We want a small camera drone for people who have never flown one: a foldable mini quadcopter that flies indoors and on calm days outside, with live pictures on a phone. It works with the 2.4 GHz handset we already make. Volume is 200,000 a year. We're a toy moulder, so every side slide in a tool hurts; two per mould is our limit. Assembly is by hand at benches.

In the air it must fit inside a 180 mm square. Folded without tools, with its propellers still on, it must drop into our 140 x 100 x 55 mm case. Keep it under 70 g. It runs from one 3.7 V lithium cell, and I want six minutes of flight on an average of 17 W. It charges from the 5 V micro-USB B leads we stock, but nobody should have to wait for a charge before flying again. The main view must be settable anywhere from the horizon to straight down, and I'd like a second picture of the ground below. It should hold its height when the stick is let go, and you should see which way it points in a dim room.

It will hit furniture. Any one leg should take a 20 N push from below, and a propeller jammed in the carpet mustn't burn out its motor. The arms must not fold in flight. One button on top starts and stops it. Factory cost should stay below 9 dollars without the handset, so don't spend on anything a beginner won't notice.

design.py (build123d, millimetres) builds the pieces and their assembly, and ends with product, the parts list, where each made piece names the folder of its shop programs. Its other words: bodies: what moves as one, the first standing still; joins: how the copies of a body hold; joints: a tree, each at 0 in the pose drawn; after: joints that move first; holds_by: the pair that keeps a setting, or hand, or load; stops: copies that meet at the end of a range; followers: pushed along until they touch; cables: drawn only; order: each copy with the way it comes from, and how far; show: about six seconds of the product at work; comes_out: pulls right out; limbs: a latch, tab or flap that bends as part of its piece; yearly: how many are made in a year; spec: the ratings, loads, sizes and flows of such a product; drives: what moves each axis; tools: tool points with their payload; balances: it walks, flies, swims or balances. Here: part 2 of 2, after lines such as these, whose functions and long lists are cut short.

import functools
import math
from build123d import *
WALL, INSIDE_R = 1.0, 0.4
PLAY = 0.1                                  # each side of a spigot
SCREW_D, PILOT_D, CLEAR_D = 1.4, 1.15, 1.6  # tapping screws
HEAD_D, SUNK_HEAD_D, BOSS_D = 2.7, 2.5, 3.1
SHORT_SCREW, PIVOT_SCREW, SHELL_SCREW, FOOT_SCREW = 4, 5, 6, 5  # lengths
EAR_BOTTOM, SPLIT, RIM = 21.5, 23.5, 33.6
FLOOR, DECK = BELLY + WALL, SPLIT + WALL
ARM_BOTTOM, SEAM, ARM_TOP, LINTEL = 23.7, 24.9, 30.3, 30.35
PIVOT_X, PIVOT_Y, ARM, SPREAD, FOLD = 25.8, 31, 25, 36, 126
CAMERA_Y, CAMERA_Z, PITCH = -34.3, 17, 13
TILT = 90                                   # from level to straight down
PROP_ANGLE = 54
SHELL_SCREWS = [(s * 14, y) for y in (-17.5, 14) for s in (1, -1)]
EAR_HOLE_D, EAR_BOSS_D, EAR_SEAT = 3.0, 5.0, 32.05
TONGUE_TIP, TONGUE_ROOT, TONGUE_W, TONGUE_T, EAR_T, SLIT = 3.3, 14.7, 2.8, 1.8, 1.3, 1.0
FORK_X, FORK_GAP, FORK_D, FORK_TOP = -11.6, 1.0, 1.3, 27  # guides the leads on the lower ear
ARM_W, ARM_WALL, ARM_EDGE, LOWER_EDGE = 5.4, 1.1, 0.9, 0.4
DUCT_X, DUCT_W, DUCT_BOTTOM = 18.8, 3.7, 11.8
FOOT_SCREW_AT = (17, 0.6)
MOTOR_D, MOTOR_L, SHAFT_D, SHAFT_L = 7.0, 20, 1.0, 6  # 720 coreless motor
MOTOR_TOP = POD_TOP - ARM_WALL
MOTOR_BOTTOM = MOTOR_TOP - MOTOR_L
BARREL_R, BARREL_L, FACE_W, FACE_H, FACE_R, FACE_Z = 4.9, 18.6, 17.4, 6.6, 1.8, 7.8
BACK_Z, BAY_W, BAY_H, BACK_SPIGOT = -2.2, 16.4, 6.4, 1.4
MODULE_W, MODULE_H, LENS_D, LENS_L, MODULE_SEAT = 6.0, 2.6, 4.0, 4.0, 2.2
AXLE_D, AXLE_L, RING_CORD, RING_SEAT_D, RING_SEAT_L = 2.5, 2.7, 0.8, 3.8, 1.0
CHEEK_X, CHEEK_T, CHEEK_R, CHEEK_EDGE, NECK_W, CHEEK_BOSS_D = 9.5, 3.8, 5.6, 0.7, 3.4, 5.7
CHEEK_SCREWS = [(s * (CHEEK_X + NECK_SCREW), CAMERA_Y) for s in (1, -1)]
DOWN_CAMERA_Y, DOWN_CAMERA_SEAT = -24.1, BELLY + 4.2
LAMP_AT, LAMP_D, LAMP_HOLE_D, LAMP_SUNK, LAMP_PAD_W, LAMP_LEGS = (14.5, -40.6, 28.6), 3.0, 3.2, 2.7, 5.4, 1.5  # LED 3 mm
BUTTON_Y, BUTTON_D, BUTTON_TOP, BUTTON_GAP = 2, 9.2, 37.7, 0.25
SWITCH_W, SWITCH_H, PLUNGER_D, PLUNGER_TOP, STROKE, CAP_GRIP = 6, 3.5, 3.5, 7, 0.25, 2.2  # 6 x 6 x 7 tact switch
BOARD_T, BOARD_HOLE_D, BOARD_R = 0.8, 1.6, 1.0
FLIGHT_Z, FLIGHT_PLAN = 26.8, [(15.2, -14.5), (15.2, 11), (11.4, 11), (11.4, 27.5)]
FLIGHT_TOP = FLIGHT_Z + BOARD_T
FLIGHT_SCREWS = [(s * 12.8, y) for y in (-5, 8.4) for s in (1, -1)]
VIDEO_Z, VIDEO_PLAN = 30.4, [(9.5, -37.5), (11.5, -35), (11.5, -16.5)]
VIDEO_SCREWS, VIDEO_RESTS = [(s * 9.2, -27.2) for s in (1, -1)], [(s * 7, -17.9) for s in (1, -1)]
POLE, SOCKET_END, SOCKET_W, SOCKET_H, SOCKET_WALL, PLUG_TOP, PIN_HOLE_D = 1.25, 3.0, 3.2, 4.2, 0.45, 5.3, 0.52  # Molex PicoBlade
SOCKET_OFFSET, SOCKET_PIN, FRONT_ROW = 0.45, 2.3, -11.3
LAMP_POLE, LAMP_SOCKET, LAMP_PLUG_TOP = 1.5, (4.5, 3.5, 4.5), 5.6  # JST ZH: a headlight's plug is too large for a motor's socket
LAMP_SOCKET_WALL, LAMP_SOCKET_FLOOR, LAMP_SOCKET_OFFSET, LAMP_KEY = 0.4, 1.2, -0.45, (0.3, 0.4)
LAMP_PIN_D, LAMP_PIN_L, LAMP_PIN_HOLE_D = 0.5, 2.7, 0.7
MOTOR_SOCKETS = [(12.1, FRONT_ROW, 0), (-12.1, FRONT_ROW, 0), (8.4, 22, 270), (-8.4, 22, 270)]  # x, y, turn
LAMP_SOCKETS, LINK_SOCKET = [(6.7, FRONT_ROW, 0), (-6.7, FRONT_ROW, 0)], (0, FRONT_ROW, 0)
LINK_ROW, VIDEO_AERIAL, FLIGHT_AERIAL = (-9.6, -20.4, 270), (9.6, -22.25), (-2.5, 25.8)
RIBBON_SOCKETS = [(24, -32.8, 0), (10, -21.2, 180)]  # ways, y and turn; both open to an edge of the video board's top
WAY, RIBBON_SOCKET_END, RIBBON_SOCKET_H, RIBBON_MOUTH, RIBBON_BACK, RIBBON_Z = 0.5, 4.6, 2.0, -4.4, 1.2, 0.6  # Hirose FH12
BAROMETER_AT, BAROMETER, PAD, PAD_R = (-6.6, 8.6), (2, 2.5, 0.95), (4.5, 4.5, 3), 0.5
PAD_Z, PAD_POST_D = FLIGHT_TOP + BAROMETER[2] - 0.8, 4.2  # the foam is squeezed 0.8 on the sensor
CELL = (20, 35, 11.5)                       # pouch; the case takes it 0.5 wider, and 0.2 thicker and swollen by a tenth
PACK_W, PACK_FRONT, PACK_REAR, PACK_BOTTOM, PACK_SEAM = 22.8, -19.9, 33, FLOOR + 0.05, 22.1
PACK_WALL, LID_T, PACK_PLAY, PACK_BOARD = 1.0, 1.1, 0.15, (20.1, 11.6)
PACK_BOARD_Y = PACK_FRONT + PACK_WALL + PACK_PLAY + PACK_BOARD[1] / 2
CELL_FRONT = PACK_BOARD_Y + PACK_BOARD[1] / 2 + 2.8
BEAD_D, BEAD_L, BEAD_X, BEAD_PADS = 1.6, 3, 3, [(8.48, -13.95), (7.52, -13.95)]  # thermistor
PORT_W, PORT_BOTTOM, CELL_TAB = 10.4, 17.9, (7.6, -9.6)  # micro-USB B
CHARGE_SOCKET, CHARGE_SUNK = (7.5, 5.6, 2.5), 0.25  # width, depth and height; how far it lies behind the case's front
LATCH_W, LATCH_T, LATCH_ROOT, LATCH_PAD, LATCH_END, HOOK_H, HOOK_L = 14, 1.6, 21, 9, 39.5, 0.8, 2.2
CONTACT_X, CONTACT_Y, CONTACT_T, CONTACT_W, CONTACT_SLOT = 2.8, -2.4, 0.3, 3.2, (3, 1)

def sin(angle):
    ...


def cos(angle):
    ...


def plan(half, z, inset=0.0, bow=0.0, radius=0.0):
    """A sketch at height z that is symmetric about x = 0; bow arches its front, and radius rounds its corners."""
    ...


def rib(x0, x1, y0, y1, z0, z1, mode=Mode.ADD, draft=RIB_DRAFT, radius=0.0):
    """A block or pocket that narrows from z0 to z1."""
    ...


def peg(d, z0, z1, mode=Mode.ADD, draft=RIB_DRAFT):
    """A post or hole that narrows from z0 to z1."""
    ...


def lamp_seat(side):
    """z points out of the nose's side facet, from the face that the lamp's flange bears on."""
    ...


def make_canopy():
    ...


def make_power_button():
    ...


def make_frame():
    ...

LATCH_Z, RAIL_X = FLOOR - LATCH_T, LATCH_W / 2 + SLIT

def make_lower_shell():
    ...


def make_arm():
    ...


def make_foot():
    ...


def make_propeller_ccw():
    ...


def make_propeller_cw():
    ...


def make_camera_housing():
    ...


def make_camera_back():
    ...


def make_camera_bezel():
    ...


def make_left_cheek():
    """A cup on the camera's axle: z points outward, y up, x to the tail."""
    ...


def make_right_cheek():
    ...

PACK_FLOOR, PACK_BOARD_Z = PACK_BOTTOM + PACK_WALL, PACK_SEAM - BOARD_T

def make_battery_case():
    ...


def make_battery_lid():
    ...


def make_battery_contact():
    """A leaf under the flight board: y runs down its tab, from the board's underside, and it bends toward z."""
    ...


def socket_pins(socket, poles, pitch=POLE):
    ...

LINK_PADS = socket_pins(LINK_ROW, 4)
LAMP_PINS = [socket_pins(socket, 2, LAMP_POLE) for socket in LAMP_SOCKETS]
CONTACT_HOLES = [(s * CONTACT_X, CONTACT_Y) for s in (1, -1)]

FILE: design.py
def bare_board(half, holes, slots=()):
    with BuildSketch() as board:
        add(plan(half, 0))
        fillet(board.vertices(), BOARD_R)
        for d, places in holes:
            with Locations(*places):
                Circle(d / 2, mode=Mode.SUBTRACT)
        for place in slots:
            with Locations(place):
                SlotOverall(*CONTACT_SLOT, mode=Mode.SUBTRACT)
    return board.sketch


def make_flight_board():
    pins = [p for socket in MOTOR_SOCKETS for p in socket_pins(socket, 2)] + socket_pins(LINK_SOCKET, 4)
    holes = [(BOARD_HOLE_D, FLIGHT_SCREWS), (PIN_HOLE_D, [*pins, FLIGHT_AERIAL]), *[(LAMP_PIN_HOLE_D, pair) for pair in LAMP_PINS]]
    with BuildPart() as board:
        extrude(bare_board(FLIGHT_PLAN, holes, CONTACT_HOLES), BOARD_T)
    return board.part


def make_video_board():
    with BuildPart() as board:
        extrude(bare_board(VIDEO_PLAN, [(BOARD_HOLE_D, VIDEO_SCREWS), (PIN_HOLE_D, [*LINK_PADS, VIDEO_AERIAL])]), BOARD_T)
    return board.part


PACK_PLAN = [(PACK_BOARD[0] / 2, PACK_BOARD_Y + s * PACK_BOARD[1] / 2) for s in (-1, 1)]


def make_pack_board():
    with BuildPart() as board:
        extrude(bare_board(PACK_PLAN, []), BOARD_T)
    return board.part


def make_barometer_pad():
    with BuildPart() as pad:
        with BuildSketch():
            RectangleRounded(*PAD[:2], PAD_R)
        extrude(amount=PAD[2])
    return pad.part


# ---------------------------------------------------------------- bought parts

def make_motor():
    with BuildPart() as motor:
        peg(MOTOR_D, 0, -MOTOR_L, draft=0)
        chamfer(motor.edges().filter_by(GeomType.CIRCLE), 0.2)
        peg(2.4, 0, 0.6, draft=0)
        peg(SHAFT_D + 0.06, 0.6, 2 - MOTOR_L, Mode.SUBTRACT, 0)
    return motor.part


def make_motor_shaft():
    with BuildPart() as shaft:
        peg(SHAFT_D, 2 - MOTOR_L, SHAFT_L, draft=0)
        chamfer(shaft.edges().group_by(Axis.Z)[-1], 0.15)
    return shaft.part


def make_screw(length):
    with BuildPart() as screw:
        with BuildSketch(Plane.XZ):
            Polygon((0, -length), (0.15, -length), (SCREW_D / 2, 1.1 - length), (SCREW_D / 2, 0), (HEAD_D / 2, 0), (HEAD_D / 2, 0.67),
                    (0.95, 1.16), (0, 1.16), align=None)
        revolve(axis=Axis.Z)
        with BuildSketch(Plane.XY.offset(1.16)):
            Rectangle(1.4, 0.3)
            Rectangle(0.3, 1.4)
        extrude(amount=-0.7, mode=Mode.SUBTRACT)
    return screw.part


def make_foot_screw():
    with BuildPart() as screw:
        with BuildSketch(Plane.XZ):
            Polygon((0, -FOOT_SCREW), (0.15, -FOOT_SCREW), (SCREW_D / 2, 1.1 - FOOT_SCREW), (SCREW_D / 2, (SCREW_D - SUNK_HEAD_D) / 2),
                    (SUNK_HEAD_D / 2, 0), (0, 0), align=None)
        revolve(axis=Axis.Z)
        with BuildSketch():
            Rectangle(1.2, 0.3)
            Rectangle(0.3, 1.2)
        extrude(amount=-0.5, mode=Mode.SUBTRACT)
    return screw.part


def make_camera_module():
    with BuildPart() as module:
        rib(-MODULE_W / 2, MODULE_W / 2, -MODULE_W / 2, MODULE_W / 2, -MODULE_H, 0, draft=0, radius=0.3)
        peg(LENS_D, 0, LENS_L, draft=0)
        peg(2.2, LENS_L, LENS_L - 0.3, Mode.SUBTRACT, 45)
    return module.part


def make_friction_ring():
    with BuildPart() as ring:
        Torus((AXLE_D + RING_CORD) / 2, RING_CORD / 2)
    return ring.part


def make_headlight():
    with BuildPart() as lamp:
        peg(LAMP_D, 1, 5.16, draft=0)
        fillet(lamp.edges().group_by(Axis.Z)[-1], LAMP_D / 2 - 0.01)
        peg(3.8, 0, 1, draft=0)
        with Locations((0, 0, -LAMP_LEGS / 2)), GridLocations(2.5, 0, 2, 1):
            Box(0.5, 0.5, LAMP_LEGS)
    return lamp.part


def make_switch():
    with BuildPart() as switch:
        rib(-SWITCH_W / 2, SWITCH_W / 2, -SWITCH_W / 2, SWITCH_W / 2, 0, SWITCH_H, draft=0, radius=0.3)
        peg(PLUNGER_D + 0.1, SWITCH_H, 1.5 - STROKE, Mode.SUBTRACT, 0)
        with Locations((0, 0, 0.15)), GridLocations(7.4, 4.5, 2, 2):
            Box(1.6, 0.7, 0.3)
    return switch.part


def make_switch_plunger():
    with BuildPart() as plunger:
        peg(PLUNGER_D, 1.5, PLUNGER_TOP, draft=0)
    return plunger.part


def make_socket(poles):
    x, y = (SOCKET_END + (poles - 1) * POLE) / 2, SOCKET_W / 2
    with BuildPart() as socket:
        rib(-x, x, -y, y, 0, SOCKET_H, draft=0)
        rib(SOCKET_WALL - x, x - SOCKET_WALL, SOCKET_WALL - y, y - SOCKET_WALL, SOCKET_H, 1.2, Mode.SUBTRACT, 0)
        rib(-0.5, 0.5, -y, 0, SOCKET_H, 2.4, Mode.SUBTRACT, 0)  # keyway
        with Locations((0, -SOCKET_OFFSET, -SOCKET_PIN / 2)), GridLocations(POLE, 0, poles, 1):
            Box(0.32, 0.32, SOCKET_PIN)
    return socket.part


def make_plug(poles):
    x, y = (SOCKET_END + (poles - 1) * POLE) / 2, SOCKET_W / 2
    with BuildPart() as plug:
        wall = SOCKET_WALL - 0.025  # friction lock
        rib(wall - x, x - wall, wall - y, y - wall, 1.2, SOCKET_H, draft=0)
        rib(-x, x, -y, y, SOCKET_H, PLUG_TOP, draft=0)
        rib(-0.4, 0.4, -y, 0, 2.5, SOCKET_H, draft=0)  # key
    return plug.part


def make_lamp_socket():
    length, width, height = LAMP_SOCKET
    x, y = length / 2 - LAMP_SOCKET_WALL, width / 2 - LAMP_SOCKET_WALL
    with BuildPart() as socket:
        rib(-length / 2, length / 2, -width / 2, width / 2, 0, height, draft=0)
        rib(-x, x, -y, y, height, LAMP_SOCKET_FLOOR, Mode.SUBTRACT, 0)
        rib(-LAMP_KEY[0] / 2, LAMP_KEY[0] / 2, -y, LAMP_KEY[1] - y, LAMP_SOCKET_FLOOR, height, draft=0)  # key
        with Locations((0, -LAMP_SOCKET_OFFSET)), GridLocations(LAMP_POLE, 0, 2, 1):
            peg(LAMP_PIN_D, 0, -LAMP_PIN_L, draft=0)
    return socket.part


def make_lamp_plug():
    length, width, height = LAMP_SOCKET
    wall = LAMP_SOCKET_WALL - 0.025  # friction lock
    x, y = length / 2 - wall, width / 2 - wall
    with BuildPart() as plug:
        rib(-x, x, -y, y, LAMP_SOCKET_FLOOR, height, draft=0)
        rib(-LAMP_KEY[0] / 2 - PLAY, LAMP_KEY[0] / 2 + PLAY, -y, LAMP_KEY[1] + PLAY - y, LAMP_SOCKET_FLOOR, height, Mode.SUBTRACT, 0)  # keyway
        rib(-length / 2, length / 2, -width / 2, width / 2, height, LAMP_PLUG_TOP, draft=0)
    return plug.part


def make_ribbon_socket(ways):
    """The ribbon comes from -y, under a flap that is pressed shut from above."""
    x, ribbon = (RIBBON_SOCKET_END + (ways - 1) * WAY) / 2, (ways + 1) * WAY / 2 + 0.05
    with BuildPart() as socket:
        rib(-x, x, RIBBON_MOUTH, RIBBON_BACK, 0, RIBBON_SOCKET_H, draft=0)
        rib(-ribbon, ribbon, RIBBON_MOUTH, -1, RIBBON_Z - 0.2, RIBBON_Z + 0.2, Mode.SUBTRACT, 0)
    return socket.part


def make_charging_socket():
    """It hangs under the pack board, with its mouth toward -y."""
    width, depth, height = CHARGE_SOCKET
    with BuildPart() as socket:
        rib(-width / 2, width / 2, 0, depth, -height, 0, draft=0)
        rib(0.3 - width / 2, width / 2 - 0.3, -1, depth - 1, 0.3 - height, -0.3, Mode.SUBTRACT, 0)
        rib(-1.8, 1.8, 0.8, depth - 0.9, -1.3, -0.7, draft=0)  # tongue
    return socket.part


def make_barometer():
    with BuildPart() as sensor:
        Box(*BAROMETER, align=(Align.CENTER, Align.CENTER, Align.MIN))
    return sensor.part


def make_thermistor():
    with BuildPart() as bead:
        Cylinder(BEAD_D / 2, BEAD_L, rotation=(0, 90, 0))
        fillet(bead.edges().filter_by(GeomType.CIRCLE), 0.5)
    return bead.part


def make_cell():
    with BuildPart() as cell:
        Box(*CELL, align=(Align.CENTER, Align.MIN, Align.MIN))
        fillet(cell.edges().filter_by(Axis.Y), 1.5)
    return cell.part


# ---------------------------------------------------------------- places

CORNERS = {"front left": (1, -1), "front right": (-1, -1), "rear left": (1, 1), "rear right": (-1, 1)}
ARMS = [Location((sx * PIVOT_X, sy * PIVOT_Y), sy * (90 - sx * (90 - SPREAD))) for sx, sy in CORNERS.values()]
HANDS = [sx * sy for sx, sy in CORNERS.values()]  # 1: the rotor turns anticlockwise, seen from above
ROTORS = [Location((arm * Pos(ARM, 0)).position, -hand * PROP_ANGLE) for arm, hand in zip(ARMS, HANDS)]
CAMERA = Location((0, CAMERA_Y, CAMERA_Z), (90 + PITCH, 0, 0))
DOWN_CAMERA = Location((0, DOWN_CAMERA_Y, DOWN_CAMERA_SEAT), (180, 0, 0))
CHEEKS = [Location(Plane((s * CHEEK_X, CAMERA_Y, CAMERA_Z), x_dir=(0, s, 0), z_dir=(s, 0, 0))) for s in (1, -1)]
LAMPS = [Location(lamp_seat(s).offset(-1)) for s in (1, -1)]
SOCKETS = [Location((x, y, FLIGHT_TOP), turn) * Pos(0, SOCKET_OFFSET) for x, y, turn in [*MOTOR_SOCKETS, LINK_SOCKET]]
LAMP_SOCKET_PLACES = [Location((x, y, FLIGHT_TOP), turn) * Pos(0, LAMP_SOCKET_OFFSET) for x, y, turn in LAMP_SOCKETS]
RIBBON_PLACES = [Location((0, y, VIDEO_Z + BOARD_T), turn) for _, y, turn in RIBBON_SOCKETS]
BEAD_AT = (BEAD_X, CELL_FRONT - BEAD_D / 2, PACK_FLOOR + CELL[2] / 2)
UP = Rot(180, 0, 0)

if __name__ == "__main__":
    arm, foot, motor, shaft = make_arm(), make_foot(), make_motor(), make_motor_shaft()
    ccw, cw, module, contact = make_propeller_ccw(), make_propeller_cw(), make_camera_module(), make_battery_contact()
    short_screw, pivot_screw, shell_screw, foot_screw = make_screw(SHORT_SCREW), make_screw(PIVOT_SCREW), make_screw(SHELL_SCREW), make_foot_screw()
    socket, plug, lamp, ring = make_socket(2), make_plug(2), make_headlight(), make_friction_ring()
    lamp_socket, lamp_plug = make_lamp_socket(), make_lamp_plug()
    assembly = Compound(children=[
        Location((0, 0, 0)) * make_lower_shell(),  # Lower shell-1
        Location((0, 0, 0)) * make_frame(),  # Frame-1
        Location((0, 0, 0)) * make_canopy(),  # Canopy-1
        *[place * arm for place in ARMS],  # Arm
        *[place * foot for place in ARMS],  # Foot
        *[place * Pos(*FOOT_SCREW_AT, ARM_BOTTOM) * UP * foot_screw for place in ARMS],  # Foot screw
        *[place * Pos(0, 0, EAR_SEAT) * pivot_screw for place in ARMS],  # Pivot screw
        *[place * Pos(0, 0, MOTOR_TOP) * motor for place in ROTORS],  # Motor
        *[place * Pos(0, 0, MOTOR_TOP) * shaft for place in ROTORS],  # Motor shaft
        *[place * cw for place, hand in zip(ROTORS, HANDS) if hand < 0],  # Propeller CW
        *[place * ccw for place, hand in zip(ROTORS, HANDS) if hand > 0],  # Propeller CCW
        CAMERA * make_camera_housing(),  # Camera housing-1
        CAMERA * make_camera_back(),  # Camera back-1
        CAMERA * make_camera_bezel(),  # Camera bezel-1
        CAMERA * Pos(0, 0, MODULE_SEAT) * module,  # Nose camera-1
        DOWN_CAMERA * module,  # Downward camera-1
        CHEEKS[0] * make_left_cheek(),  # Left cheek-1
        CHEEKS[1] * make_right_cheek(),  # Right cheek-1
        *[place * Pos(0, 0, RING_SEAT_L - RING_CORD / 2) * ring for place in CHEEKS],  # Friction ring
        *[Location((x, y, DECK)) * short_screw for x, y in CHEEK_SCREWS],  # Cheek screw
        *[place * lamp for place in LAMPS],  # Headlight
        Location((0, 0, FLIGHT_Z)) * make_flight_board(),  # Flight board-1
        Location((0, 0, VIDEO_Z)) * make_video_board(),  # Video board-1
        RIBBON_PLACES[0] * make_ribbon_socket(RIBBON_SOCKETS[0][0]),  # Nose ribbon socket-1
        RIBBON_PLACES[1] * make_ribbon_socket(RIBBON_SOCKETS[1][0]),  # Downward ribbon socket-1
        *[Location((x, y, z + BOARD_T)) * short_screw for places, z in ((FLIGHT_SCREWS, FLIGHT_Z), (VIDEO_SCREWS, VIDEO_Z)) for x, y in places],  # Board screw
        *[place * socket for place in SOCKETS[:4]],  # Socket
        *[place * plug for place in SOCKETS[:4]],  # Plug
        *[place * lamp_socket for place in LAMP_SOCKET_PLACES],  # Lamp socket
        *[place * lamp_plug for place in LAMP_SOCKET_PLACES],  # Lamp plug
        SOCKETS[4] * make_socket(4),  # Link socket-1
        SOCKETS[4] * make_plug(4),  # Link plug-1
        Location((0, BUTTON_Y, FLIGHT_TOP)) * make_switch(),  # Switch-1
        Location((0, BUTTON_Y, FLIGHT_TOP)) * make_switch_plunger(),  # Switch plunger-1
        Location((0, BUTTON_Y, 0)) * make_power_button(),  # Power button-1
        Location((*BAROMETER_AT, FLIGHT_TOP)) * make_barometer(),  # Barometer-1
        Location((*BAROMETER_AT, PAD_Z)) * make_barometer_pad(),  # Barometer pad-1
        *[Location(Plane((x, y + CONTACT_SLOT[1] / 2 - 0.05, FLIGHT_Z), x_dir=(-1, 0, 0), z_dir=(0, -1, 0))) * contact for x, y in CONTACT_HOLES],  # Battery contact
        Location((0, 0, 0)) * make_battery_case(),  # Battery case-1
        Location((0, 0, 0)) * make_battery_lid(),  # Battery lid-1
        Location((0, CELL_FRONT, PACK_FLOOR)) * make_cell(),  # Cell-1
        Location(BEAD_AT) * make_thermistor(),  # Thermistor-1
        Location((0, 0, PACK_BOARD_Z)) * make_pack_board(),  # Pack board-1
        Location((0, PACK_FRONT + CHARGE_SUNK, PACK_BOARD_Z)) * make_charging_socket(),  # Charging socket-1
        *[Location((x, y, SPLIT - WALL)) * UP * shell_screw for x, y in SHELL_SCREWS],  # Shell screw
    ])


# ---------------------------------------------------------------- product

def moulded(folder, material="ABS", finish="#1f2022 plastic"):
    return {"folder": folder, "material": material, "finish": finish}


MOTOR = "coreless DC motor 720, 7 x 20, 1 mm shaft, 3.7 V 2 A, two of each direction"
SWITCH = "tact switch 6 x 6 x 7, 12 V 50 mA"
PIECES = {
    "Lower shell": moulded("lower_shell"), "Frame": moulded("frame"), "Canopy": moulded("canopy"), "Power button": moulded("power_button"),
    "Arm": moulded("arm"), "Foot": moulded("foot"),
    "Propeller CW": moulded("propeller_cw", "PA6", "black plastic"), "Propeller CCW": moulded("propeller_ccw", "PA6", "black plastic"),
    "Camera housing": moulded("camera_housing"), "Camera back": moulded("camera_back"), "Camera bezel": moulded("camera_bezel", finish="black plastic"),
    "Left cheek": moulded("left_cheek"), "Right cheek": moulded("right_cheek"),
    "Battery case": moulded("battery_case"), "Battery lid": moulded("battery_lid"),
    "Battery contact": {"folder": "battery_contact", "material": "phosphor bronze", "finish": "gold", "flexible": True},
    "Barometer pad": {"folder": "barometer_pad", "material": "foam", "finish": "black foam"},
    "Flight board": {"folder": "flight_board", "material": "FR4", "finish": "green plastic"},
    "Video board": {"folder": "video_board", "material": "FR4", "finish": "green plastic"},
    "Pack board": {"folder": "pack_board", "material": "FR4", "finish": "green plastic"},
    "Motor": {"bought": MOTOR, "material": "steel", "finish": "nickel", "grams": 3.3},
    "Motor shaft": {"bought": MOTOR, "material": "steel", "finish": "steel", "grams": 0.15},
    "Nose camera": {"bought": "camera module 720p with JPEG encoder, 6 x 6, on a 24-way ribbon, 2.8 V 0.1 W", "material": "plastic", "finish": "#101828 plastic", "grams": 0.3},
    "Downward camera": {"bought": "camera module VGA SPI, 6 x 6, on a 10-way ribbon, 2.8 V 0.05 W", "material": "plastic", "finish": "#101828 plastic", "grams": 0.3},
    "Friction ring": {"bought": "ORING 2.5x0.8", "material": "rubber NBR"},
    "Headlight": {"bought": "white LED lamp 3 mm, 3 V 20 mA, cropped leads", "material": "plastic", "finish": "white plastic", "grams": 0.06},
    "Switch": {"bought": SWITCH, "material": "plastic", "finish": "black plastic", "grams": 0.2},
    "Switch plunger": {"bought": SWITCH, "material": "plastic", "finish": "black plastic", "grams": 0.05},
    "Socket": {"bought": "PicoBlade header 53047-0210, 2 poles, 2 A", "material": "PA6", "finish": "white plastic", "grams": 0.06},
    "Plug": {"bought": "PicoBlade plug 51021-0200, 2 poles, 2 A", "material": "PA6", "finish": "white plastic", "grams": 0.04},
    "Lamp socket": {"bought": "JST ZH header B2B-ZR, 2 poles, 1 A", "material": "PA6", "finish": "white plastic", "grams": 0.07},
    "Lamp plug": {"bought": "JST ZH plug ZHR-2, 2 poles, 1 A", "material": "PA6", "finish": "white plastic", "grams": 0.05},
    "Link socket": {"bought": "PicoBlade header 53047-0410, 4 poles, 1 A", "material": "PA6", "finish": "white plastic", "grams": 0.1},
    "Link plug": {"bought": "PicoBlade plug 51021-0400, 4 poles, 1 A", "material": "PA6", "finish": "white plastic", "grams": 0.08},
    "Nose ribbon socket": {"bought": "flip-lock FPC socket FH12-24S-0.5SH", "material": "PA6", "finish": "white plastic", "grams": 0.2},
    "Downward ribbon socket": {"bought": "flip-lock FPC socket FH12-10S-0.5SH", "material": "PA6", "finish": "white plastic", "grams": 0.1},
    "Charging socket": {"bought": "micro-USB B socket, surface mount, 5 V 1 A", "material": "steel", "finish": "nickel", "grams": 0.3},
    "Barometer": {"bought": "pressure sensor BMP280, 3 V", "material": "steel", "finish": "steel", "grams": 0.01},
    "Cell": {"bought": "lithium polymer pouch cell 11.5 x 20 x 35, 3.7 V 720 mAh 20 C", "material": "aluminium", "finish": "aluminium", "grams": 15.1},
    "Thermistor": {"bought": "NTC bead thermistor 10k, insulated leads", "material": "plastic", "finish": "black plastic", "grams": 0.03},
    "Foot screw": {"bought": "countersunk tapping screw 1.4 x 5, cross recess", "material": "steel", "finish": "blackened steel", "grams": 0.06,
                   "threads": [{"male": True, "d": SCREW_D, "pitch": -0.5, "from": [0, 0, -0.6], "to": [0, 0, -FOOT_SCREW]}]},
    "Pivot screw": {"bought": f"TAPPING 1.4x{PIVOT_SCREW}", "finish": "blackened steel"},
    "Shell screw": {"bought": f"TAPPING 1.4x{SHELL_SCREW}", "finish": "blackened steel"},
    "Board screw": {"bought": f"TAPPING 1.4x{SHORT_SCREW}", "finish": "blackened steel"},
    "Cheek screw": {"bought": f"TAPPING 1.4x{SHORT_SCREW}", "finish": "blackened steel"},
}

TWO = range(1, 3)
FOUR = range(1, 5)
NAMES = list(CORNERS)
PROPELLERS = ["Propeller CW-1", "Propeller CCW-1", "Propeller CCW-2", "Propeller CW-2"]
SOCKET_COPIES = [*[f"Socket-{k}" for k in FOUR], "Lamp socket-1", "Lamp socket-2", "Link socket-1"]
PLUG_COPIES = [*[f"Plug-{k}" for k in FOUR], "Lamp plug-1", "Lamp plug-2", "Link plug-1"]
RIBBON_SOCKET_COPIES = ["Nose ribbon socket-1", "Downward ribbon socket-1"]
SIGHT = [0, -cos(PITCH), -sin(PITCH)]
BACKWARD = [-v for v in SIGHT]
TONGUE_DIP, LATCH_DIP = 3.6, 5.7            # degrees that they give
READY, STOWED = (-4, -62), (169, 25)        # angles of the CW and CCW propellers, open and folded


def point(place, x=0.0, y=0.0, z=0.0):
    return [round(v, 2) for v in (place * Pos(x, y, z)).position]


def copies(piece, numbers):
    return [f"{piece}-{k}" for k in numbers]


def put(what, way=(0, 0, 1), travel=30):
    return {"put": [what] if isinstance(what, str) else what, "from": list(way), "travel": travel}

def cable(d, colour, *points):
    """A lead through (body, point) pairs. It passes each point on the arc through its neighbours, and enters its ends square."""
    at = [Vector(p) for _, p in points]
    legs = [b - a for a, b in zip(at, at[1:])]
    ways = [way.normalized() for way in (legs[0], *[a / a.dot(a) + b / b.dot(b) for a, b in zip(legs, legs[1:])], legs[-1])]
    return {"d": d, "finish": f"{colour} plastic", "through": [[body, [round(v, 2) for v in p], [round(v, 2) for v in way]] for (body, _), p, way in zip(points, at, ways)]}


def into_plug(pin, rise, low):
    """Up from the height low at the place rise, over, and down into a plug."""
    top, (x0, y0), (x1, y1) = FLIGHT_TOP + PLUG_TOP, rise, pin
    r = math.dist(rise, pin) / 2
    arch = [((x0 + x1) / 2 + (x0 - x1) / 2 * cos(a), (y0 + y1) / 2 + (y0 - y1) / 2 * cos(a), top + 0.1 + r * sin(a)) for a in range(0, 181, 45)]
    return [("body", p) for p in [(x0, y0, low), *arch, (x1, y1, top)]]


def motor_leads(k):
    """From the motor's end cap up the duct, past the screw's boss, along the channel, round the hub and under the ear to the plug.
    The way round the hub is longest with the arm open."""
    (sx, sy), arm, side, leads = CORNERS[NAMES[k]], ARMS[k], -HANDS[k], []
    for n, colour in enumerate(("dark grey", "black")):
        y, z, duct = 0.37 * (2 * n - 1), 0.75 * n, DUCT_X + WALL + 0.6
        bend = [(duct + 2.2 + 2.2 * cos(a), y, MOTOR_BOTTOM - 0.4 - 2.2 * sin(a)) for a in range(0, 181, 45)]
        inside = [(duct + 4.4, y, MOTOR_BOTTOM), *bend, (duct, y, MOTOR_BOTTOM + 0.2), (duct, y, 23), (duct, y, 24.4), (duct - 0.5 + z / 2, y / 2 - 0.6, 26 + z),
                  (18.7, -1.13, 26.9 + z), (17.4, -1.13, 27.1 + z), (16, -1.13, 27 + z), (14.6, -1.1, 26.9 + z), (11, -0.3, 26.5 + z), (8, side * 1.0, 26.2 + z),
                  (6.3, side * 1.19, 25.7 + z), (5, side * 1.2, 24.9 + z), (3.8, side * 1.2, 24.3 + z), (2.8, side * 1.7, 24.1 + z), (1.8, side * 2.65, 24.1 + z)]
        hinge = [(0, 3.2, 24.2), (-2.2, 2.4, 24.3), (-5, 0.8, 24.5), (-9, 0, 25), (FORK_X, 0, 25.5), (FORK_X - 1.3, 0, 26)]
        way = [(f"{NAMES[k]} arm", point(arm, *p)) for p in inside] + [("body", point(arm, u, side * v, w + z)) for u, v, w in hinge]
        pin = socket_pins(MOTOR_SOCKETS[k], 2)[n]
        if sy < 0:
            way += [("body", (sx * 13.2, -21.6, 27 + z)), ("body", (sx * 11.6, -19.4, 27.6 + z)), ("body", (sx * 11.3 + y / 2, -17.6, 28.1 + z)), ("body", (sx * 11.4 + y, -16, 28.9 + z))]
            way += into_plug(pin, (sx * 11.4 + y, FRONT_ROW - 4.1), 30.8)
        else:
            way += [("body", (sx * 13.6, 22.5 - y * 0.7, 27.6 + z))]
            way += into_plug(pin, (sx * 12.6, pin[1]), 30.8)
        leads.append(cable(0.7, colour, *way))
    return leads


def lamp_leads(k):
    """Up beside the video board and over it, with a loop that lets the canopy be lifted to reach the plugs."""
    leads, side, top = [], (1, -1)[k], FLIGHT_TOP + LAMP_PLUG_TOP
    for n, colour in enumerate(("red", "black")):
        leg, (u, v), d = 1.25 * (2 * n - 1), LAMP_PINS[k][n], 0.3 * side * (2 * n - 1)
        run = [(11.9 + d, -33.2 - d, 28.9), (13.2 + d, -31.4, 30.4), (13 + d, -29.6, 32.6), (11.2, -27.4 + d / 2, 33.9 + d), (8.6, -28.6, 34.3 + d), (6.4, -32, 34.2 + d),
               (4, -33.4, 34.2 + d), (1.8, -31.4, 34.4 + d), (2.6, -26, 34.7 + d), (5.8 + d, -21, 34.9 + d / 2)]
        way = [point(LAMPS[k], leg, 0, -LAMP_LEGS), point(LAMPS[k], leg, 0, -LAMP_LEGS - 0.8), *[(side * x, y, z) for x, y, z in run],
               (u, v - 2, top + 2), (u, v - 0.5, top + 1.4), (u, v, top + 0.3), (u, v, top)]
        leads.append(cable(0.5, colour, *[("body", p) for p in way]))
    return leads


def link_leads():
    """Up from the video board, across, rearward side by side and down into the plug."""
    top, leads = FLIGHT_TOP + PLUG_TOP, []
    for k, ((x, y), (u, v), colour) in enumerate(zip(LINK_PADS, socket_pins(LINK_SOCKET, 4), ("red", "black", "yellow", "white"))):
        way = [(x, y, VIDEO_Z + BOARD_T), (x, y, top - 0.6), (x + 1.6, y, top + 0.9), (u - 2.6, y + 0.6, top + 1.1), (u, y + 3.2, top + 1.6), (u, v - 1.6, top + 1.8), (u, v, top + 0.3), (u, v, top)]
        leads.append(cable(0.5, colour, *[("body", p) for p in way]))
    return leads


def ribbons():
    base, ends = MODULE_SEAT - MODULE_H, [[("body", point(place, 0, y, RIBBON_Z)) for y in (RIBBON_MOUTH - 0.6, RIBBON_MOUTH, -1)] for place in RIBBON_PLACES]
    nose = [("camera", point(CAMERA, 0, y, z)) for y, z in ((2, base), (2.1, base - 0.5), (2.7, BACK_Z + 0.2), (4, BACK_Z - 0.3), (5.2, BACK_Z - 0.6))]
    nose += [("body", (0, y, z)) for y, z in ((-29.9, 23.2), (-29.3, 24.7), (-27.5, 25.3), (-25, 25.4), (-24, 26.2), (-25, 27), (-31, 26.8),  # slack for the tilt
                                              (-37.5, 26.3), (-40.4, 28.2), (-40.2, 30.8))]
    base = DOWN_CAMERA_SEAT + MODULE_H
    down = [("body", (0, y, z)) for y, z in ((-23, base), (-23, base + 1), (-22.8, 22), (-22.6, 26), (-21, 27.7), (-16.6, 28), (-14.8, 29.4), (-14.8, 30.8))]
    return [cable(0.2, "#c8781e", *way, *end) for way, end in zip((nose, down), ends)]


def aerials():
    (x, y), (u, v), top = VIDEO_AERIAL, FLIGHT_AERIAL, VIDEO_Z + BOARD_T
    return [cable(0.5, "grey", *[("body", p) for p in way]) for way in (
        [(x, y, top), (x, y, top + 0.8), (x, y + 2, top + 2.6), (x, -11, top + 2.6), (x, 6, top + 2.6)],
        [(u, v, FLIGHT_TOP), (u, v, 31.5), (u - 0.6, v - 2, 33.6), (-6, 18.5, 33.8), (-10.4, 12.5, 33.8), (-10.8, 2, 33.8)])]


def cell_tabs():
    z = PACK_FLOOR + CELL[2] / 2
    return [cable(1.0, colour, *[("battery", (side * CELL_TAB[0], y, w)) for y, w in ((CELL_FRONT, z), (CELL_FRONT - 0.3, z), (CELL_FRONT - 2.4, z + 0.9), (CELL_TAB[1], z + 3), (CELL_TAB[1], PACK_BOARD_Z))])
            for side, colour in ((1, "red"), (-1, "black"))]


def bead_leads():
    x, y, z = BEAD_AT
    return [cable(0.3, "black", *[("battery", p) for p in [(x + BEAD_L / 2, y, z - d), (x + BEAD_L / 2 + 0.3, y, z - d), (5.7, y - 2, z - d), (u - 1.2, v + 2, z + 0.5 - d), (u, v, z + 2.5), (u, v, PACK_BOARD_Z)]])
            for (u, v), d in zip(BEAD_PADS, (0.2, -0.2))]


def arm_steps(k):
    down = (0, 0, -1)
    return {"group": f"arm {k}", "steps": [{"put": [f"Arm-{k}"]}, put([f"Motor-{k}", f"Motor shaft-{k}"], down), put(f"Foot-{k}", down), put(f"Foot screw-{k}", down, 8)]}


def pose(fold, cw, ccw):
    return {**{f"{name} fold": fold for name in NAMES}, **{f"{name} rotor": cw if hand < 0 else ccw for name, hand in zip(NAMES, HANDS)}}


def tongue(k):
    return {"name": f"{NAMES[k]} detent", "of": f"Foot-{k + 1}", "box": [[0, -ARM_W, EAR_BOTTOM], [TONGUE_ROOT - 0.1, ARM_W, SEAM + 1]],
            "at": point(ARMS[k], TONGUE_ROOT - 0.1, 0, ARM_BOTTOM + TONGUE_T / 2), "axis": list(ARMS[k].y_axis.direction), "range": [0, TONGUE_DIP]}


product = {
    "name": "Foldable mini camera quadcopter",
    "yearly": 200000,
    "pieces": PIECES,
    "bodies": {
        "body": ["Lower shell-1"],
        **{f"{name} arm": [f"Arm-{k}", f"Foot-{k}", f"Foot screw-{k}", f"Motor-{k}"] for k, name in zip(FOUR, NAMES)},
        **{f"{name} propeller": [f"Motor shaft-{k}", propeller] for k, name, propeller in zip(FOUR, NAMES, PROPELLERS)},
        "camera": ["Camera housing-1", "Camera back-1", "Camera bezel-1", "Nose camera-1"],
        "button": ["Switch plunger-1", "Power button-1"],
        "battery": ["Battery case-1", "Battery lid-1", "Cell-1", "Thermistor-1", "Pack board-1", "Charging socket-1"],
    },
    "joins": [
        *[[f"Motor-{k}", f"Arm-{k}", "press"] for k in FOUR],
        *[[f"Motor shaft-{k}", propeller, "press"] for k, propeller in zip(FOUR, PROPELLERS)],
        *[[part, "Camera housing-1", "glue"] for part in ("Camera back-1", "Camera bezel-1", "Nose camera-1")],
        ["Downward camera-1", "Lower shell-1", "glue"],
        *[[lamp, "Canopy-1", "glue"] for lamp in copies("Headlight", TWO)],
        *[[part, "Flight board-1", "solder"] for part in [*SOCKET_COPIES, *copies("Battery contact", TWO), "Switch-1", "Barometer-1"]],
        *[[plug, socket, "press"] for plug, socket in zip(PLUG_COPIES, SOCKET_COPIES)],  # held by their friction locks
        *[[socket, "Video board-1", "solder"] for socket in RIBBON_SOCKET_COPIES],
        ["Charging socket-1", "Pack board-1", "solder"],
        ["Barometer pad-1", "Canopy-1", "glue"],  # only its upper face is adhesive; the bare open cells lie on the sensor's port
        ["Cell-1", "Battery case-1", "glue"], ["Thermistor-1", "Cell-1", "glue"],  # by adhesive tape
        ["Battery lid-1", "Battery case-1", "weld"],  # ultrasonic
    ],
    "joints": [
        *[{"name": f"{name} fold", "type": "hinge", "on": "body", "moves": f"{name} arm", "at": point(arm, z=(SEAM + ARM_TOP) / 2), "axis": [0, 0, -hand],
           "range": [0, FOLD], "holds_by": [f"Foot-{k}", "Lower shell-1"]} for k, name, arm, hand in zip(FOUR, NAMES, ARMS, HANDS)],
        *[{"name": f"{name} rotor", "type": "hinge", "on": f"{name} arm", "moves": f"{name} propeller", "at": point(rotor, z=MOTOR_TOP - 3), "axis": [0, 0, hand]}
          for name, rotor, hand in zip(NAMES, ROTORS, HANDS)],
        {"name": "camera tilt", "type": "hinge", "on": "body", "moves": "camera", "at": point(CAMERA), "axis": [1, 0, 0], "range": [-PITCH, TILT - PITCH],
         "holds_by": ["Friction ring-1", "Camera housing-1"]},
        # A finger presses the button, and the switch's own dome returns it
        {"name": "power button", "type": "slide", "on": "body", "moves": "button", "at": [0, BUTTON_Y, FLIGHT_TOP + SWITCH_H], "axis": [0, 0, -1], "range": [0, STROKE], "holds_by": "hand"},
        {"name": "battery", "type": "slide", "on": "body", "moves": "battery", "at": [0, 8, CAMERA_Z], "axis": [0, 1, 0], "range": [0, PACK_REAR - PACK_FRONT + 5],
         "comes_out": True, "after": {"latch": LATCH_DIP}, "holds_by": ["Battery case-1", "Lower shell-1"]},
    ],
    "limbs": [
        *[tongue(k) for k in range(4)],
        {"name": "latch", "of": "Lower shell-1", "box": [[-LATCH_W / 2 - 0.3, LATCH_ROOT, LATCH_Z - 0.3], [LATCH_W / 2 + 0.3, LATCH_END + 1, FLOOR + HOOK_H + 1]],
         "at": [0, LATCH_ROOT, FLOOR - LATCH_T / 2], "axis": [-1, 0, 0], "range": [0, LATCH_DIP]},
    ],
    "followers": [{"joint": f"{name} detent", "between": [f"{name} detent", "Lower shell-1"], "toward": -1} for name in NAMES],
    "stops": [
        *[{"joint": f"{name} fold", "at": at, "between": [f"Arm-{k}", "Frame-1"]} for k, name in zip(FOUR, NAMES) for at in (0, FOLD)],
        *[{"joint": "camera tilt", "at": at, "between": ["Camera housing-1", "Left cheek-1"]} for at in (-PITCH, TILT - PITCH)],
        {"joint": "power button", "at": STROKE, "between": ["Switch plunger-1", "Switch-1"]},
        {"joint": "battery", "at": 0, "between": ["Battery case-1", "Lower shell-1"]},
        {"joint": "latch", "at": LATCH_DIP, "between": ["latch", "Lower shell-1"]},
    ],
    # The peak is the torque at the controller's current limit of 2 A.
    "drives": [{"joint": f"{name} rotor", "by": [f"Motor-{k}", f"Motor shaft-{k}"], "rated": 0.001, "peak": 0.0014, "speed": 99000} for k, name in zip(FOUR, NAMES)],
    "tools": [{"on": "Camera bezel-1", "at": point(CAMERA, z=FACE_Z), "payload_kg": 0}],
    "balances": True,
    # Rails. VBAT, 3.2 to 4.2 V: cell > tabs > protection on the pack board > gold pads > leaf contacts > the latch's switches Q5 and Q10 on the flight board.
    #        VMOTOR, behind Q10 (6 milliohm), 5.6 A in hover and 8 A at most: the motors.
    #        VSW, behind Q5, 0.4 A: headlights, video board, and the 3.0 V regulator (40 mA) for processor, sensors and receiver.
    #        On the video board a boost converter holds 3.6 V from 2.5 V up; regulators make 3.3 V (0.2 A, 0.4 A in bursts), and 2.8 V and 1.5 V for the cameras (50 mA).
    #        Charging, with the pack out: 5 V, 0.3 A at its micro-USB socket; the thermistor on the cell stops it when hot or cold.
    # Motors 1 to 4 (1 ohm, 0.73 mN m/A): low-side transistors Q1 to Q4 (5 A) with freewheel diodes, plugs J1 to J4 (2 A), two 28 AWG leads through each fold.
    #        At 70 g each draws 1.4 A in hover (1.0 mN m), and lifts 25 g at 2 A. Shunts R21 to R24 feed four analogue inputs: the controller
    #        holds each motor to 2 A, and stops all four when one is blocked (2 A at under 70% duty for 0.2 s).
    # Headlights, 8 mA each: transistor Q7, plugs J5 and J6, of another series than the motors'. Video board: plug J7 (VSW, ground, serial pair). Cameras: a ribbon each, into sockets on the video board's top.
    # Gyro, barometer and receiver lie on the flight board's SPI bus. No brakes or encoders.
    # Button: a click closes Q5 and Q10, which the processor then holds; a second click makes it let go. Held for 3 s, the button forces the processor into reset
    #        through Q9, with no firmware: pull-downs shut Q1 to Q4, and on release Q10 opens the motors' supply.
    "cables": [*[lead for k in range(4) for lead in motor_leads(k)], *lamp_leads(0), *lamp_leads(1), *link_leads(), *ribbons(), *aerials(), *cell_tabs(), *bead_leads()],
    # Each plug hangs on its leads and comes in with its motor, lamp or board. The motors' leads are laid in the lower ears' forks, and their plugs and the
    # downward camera's ribbon stand up through the deck's wells as the frame comes down. Ribbons and plugs go in from above once the boards are screwed down,
    # the lamps' plugs with the canopy on its loop of lead
    "order": [
        {"put": ["Lower shell-1"]}, put("Downward camera-1"),
        *[arm_steps(k) for k in FOUR], *[put(f"@arm {k}") for k in FOUR],
        put("Frame-1"), put(copies("Pivot screw", FOUR), travel=10),
        {"group": "camera", "steps": [
            {"put": ["Camera housing-1"]}, put("Camera bezel-1", SIGHT, 10), put("Nose camera-1", BACKWARD, 12), put("Camera back-1", BACKWARD, 10),
            put("Friction ring-1", (1, 0, 0), 6), put("Friction ring-2", (-1, 0, 0), 6), put("Left cheek-1", (1, 0, 0), 8), put("Right cheek-1", (-1, 0, 0), 8)]},
        {"put": ["@camera"], "path": [[0, 0, -1], [0, -25, 0]]}, put(copies("Cheek screw", TWO), travel=15),
        {"group": "flight board", "steps": [
            {"put": ["Flight board-1"]}, put("Barometer-1", travel=8), put(["Switch-1", "Switch plunger-1"], travel=10),
            put(SOCKET_COPIES, travel=10), put(copies("Battery contact", TWO), (0, 0, -1), 8)]},
        {"group": "video board", "steps": [{"put": ["Video board-1"]}, put(RIBBON_SOCKET_COPIES, travel=8)]},
        put("@flight board"), put("@video board"), put(copies("Board screw", range(1, 7)), travel=15),
        put(PLUG_COPIES, travel=12), put("Power button-1", travel=12),
        {"group": "canopy", "steps": [{"put": ["Canopy-1"]}, put("Headlight-1", (-1, 1, 0), 8), put("Headlight-2", (1, 1, 0), 8), put("Barometer pad-1", (0, 0, -1), 12)]},
        put("@canopy"), put(copies("Shell screw", FOUR), (0, 0, -1), 25), put(PROPELLERS, travel=10),
        # Tabs and thermistor are soldered to the pack board in the open, and the three go into the case as one
        {"group": "pack board", "steps": [{"put": ["Pack board-1"]}, put("Charging socket-1", (0, 0, -1), 8)]},
        {"group": "wired cell", "steps": [{"put": ["Cell-1"]}, put("Thermistor-1", (0, -1, 0), 8), put("@pack board", travel=8)]},
        {"group": "battery", "steps": [{"put": ["Battery case-1"]}, put("@wired cell", travel=15), put("Battery lid-1", travel=10)]},
        put("@battery", (0, 1, 0), 62),
    ],
    "show": [
        {"move": pose(0, *READY), "seconds": 0.3},
        {"move": pose(FOLD, *STOWED), "seconds": 1.2},
        {"move": pose(0, *READY), "seconds": 1.2},
        {"move": {"power button": STROKE}, "seconds": 0.2},
        {"move": {"power button": 0}, "light": True, "seconds": 0.2},
        {"move": {"camera tilt": TILT - PITCH}, "seconds": 0.6},
        {"move": {"camera tilt": 0}, "seconds": 0.6},
        {"move": pose(0, 1800, 1800), "seconds": 2.5, "steady": True},
    ],
    "spec": {"grams": 67.5, "volts": 3.7, "watts": 24, "run_hours": 0.1},
}
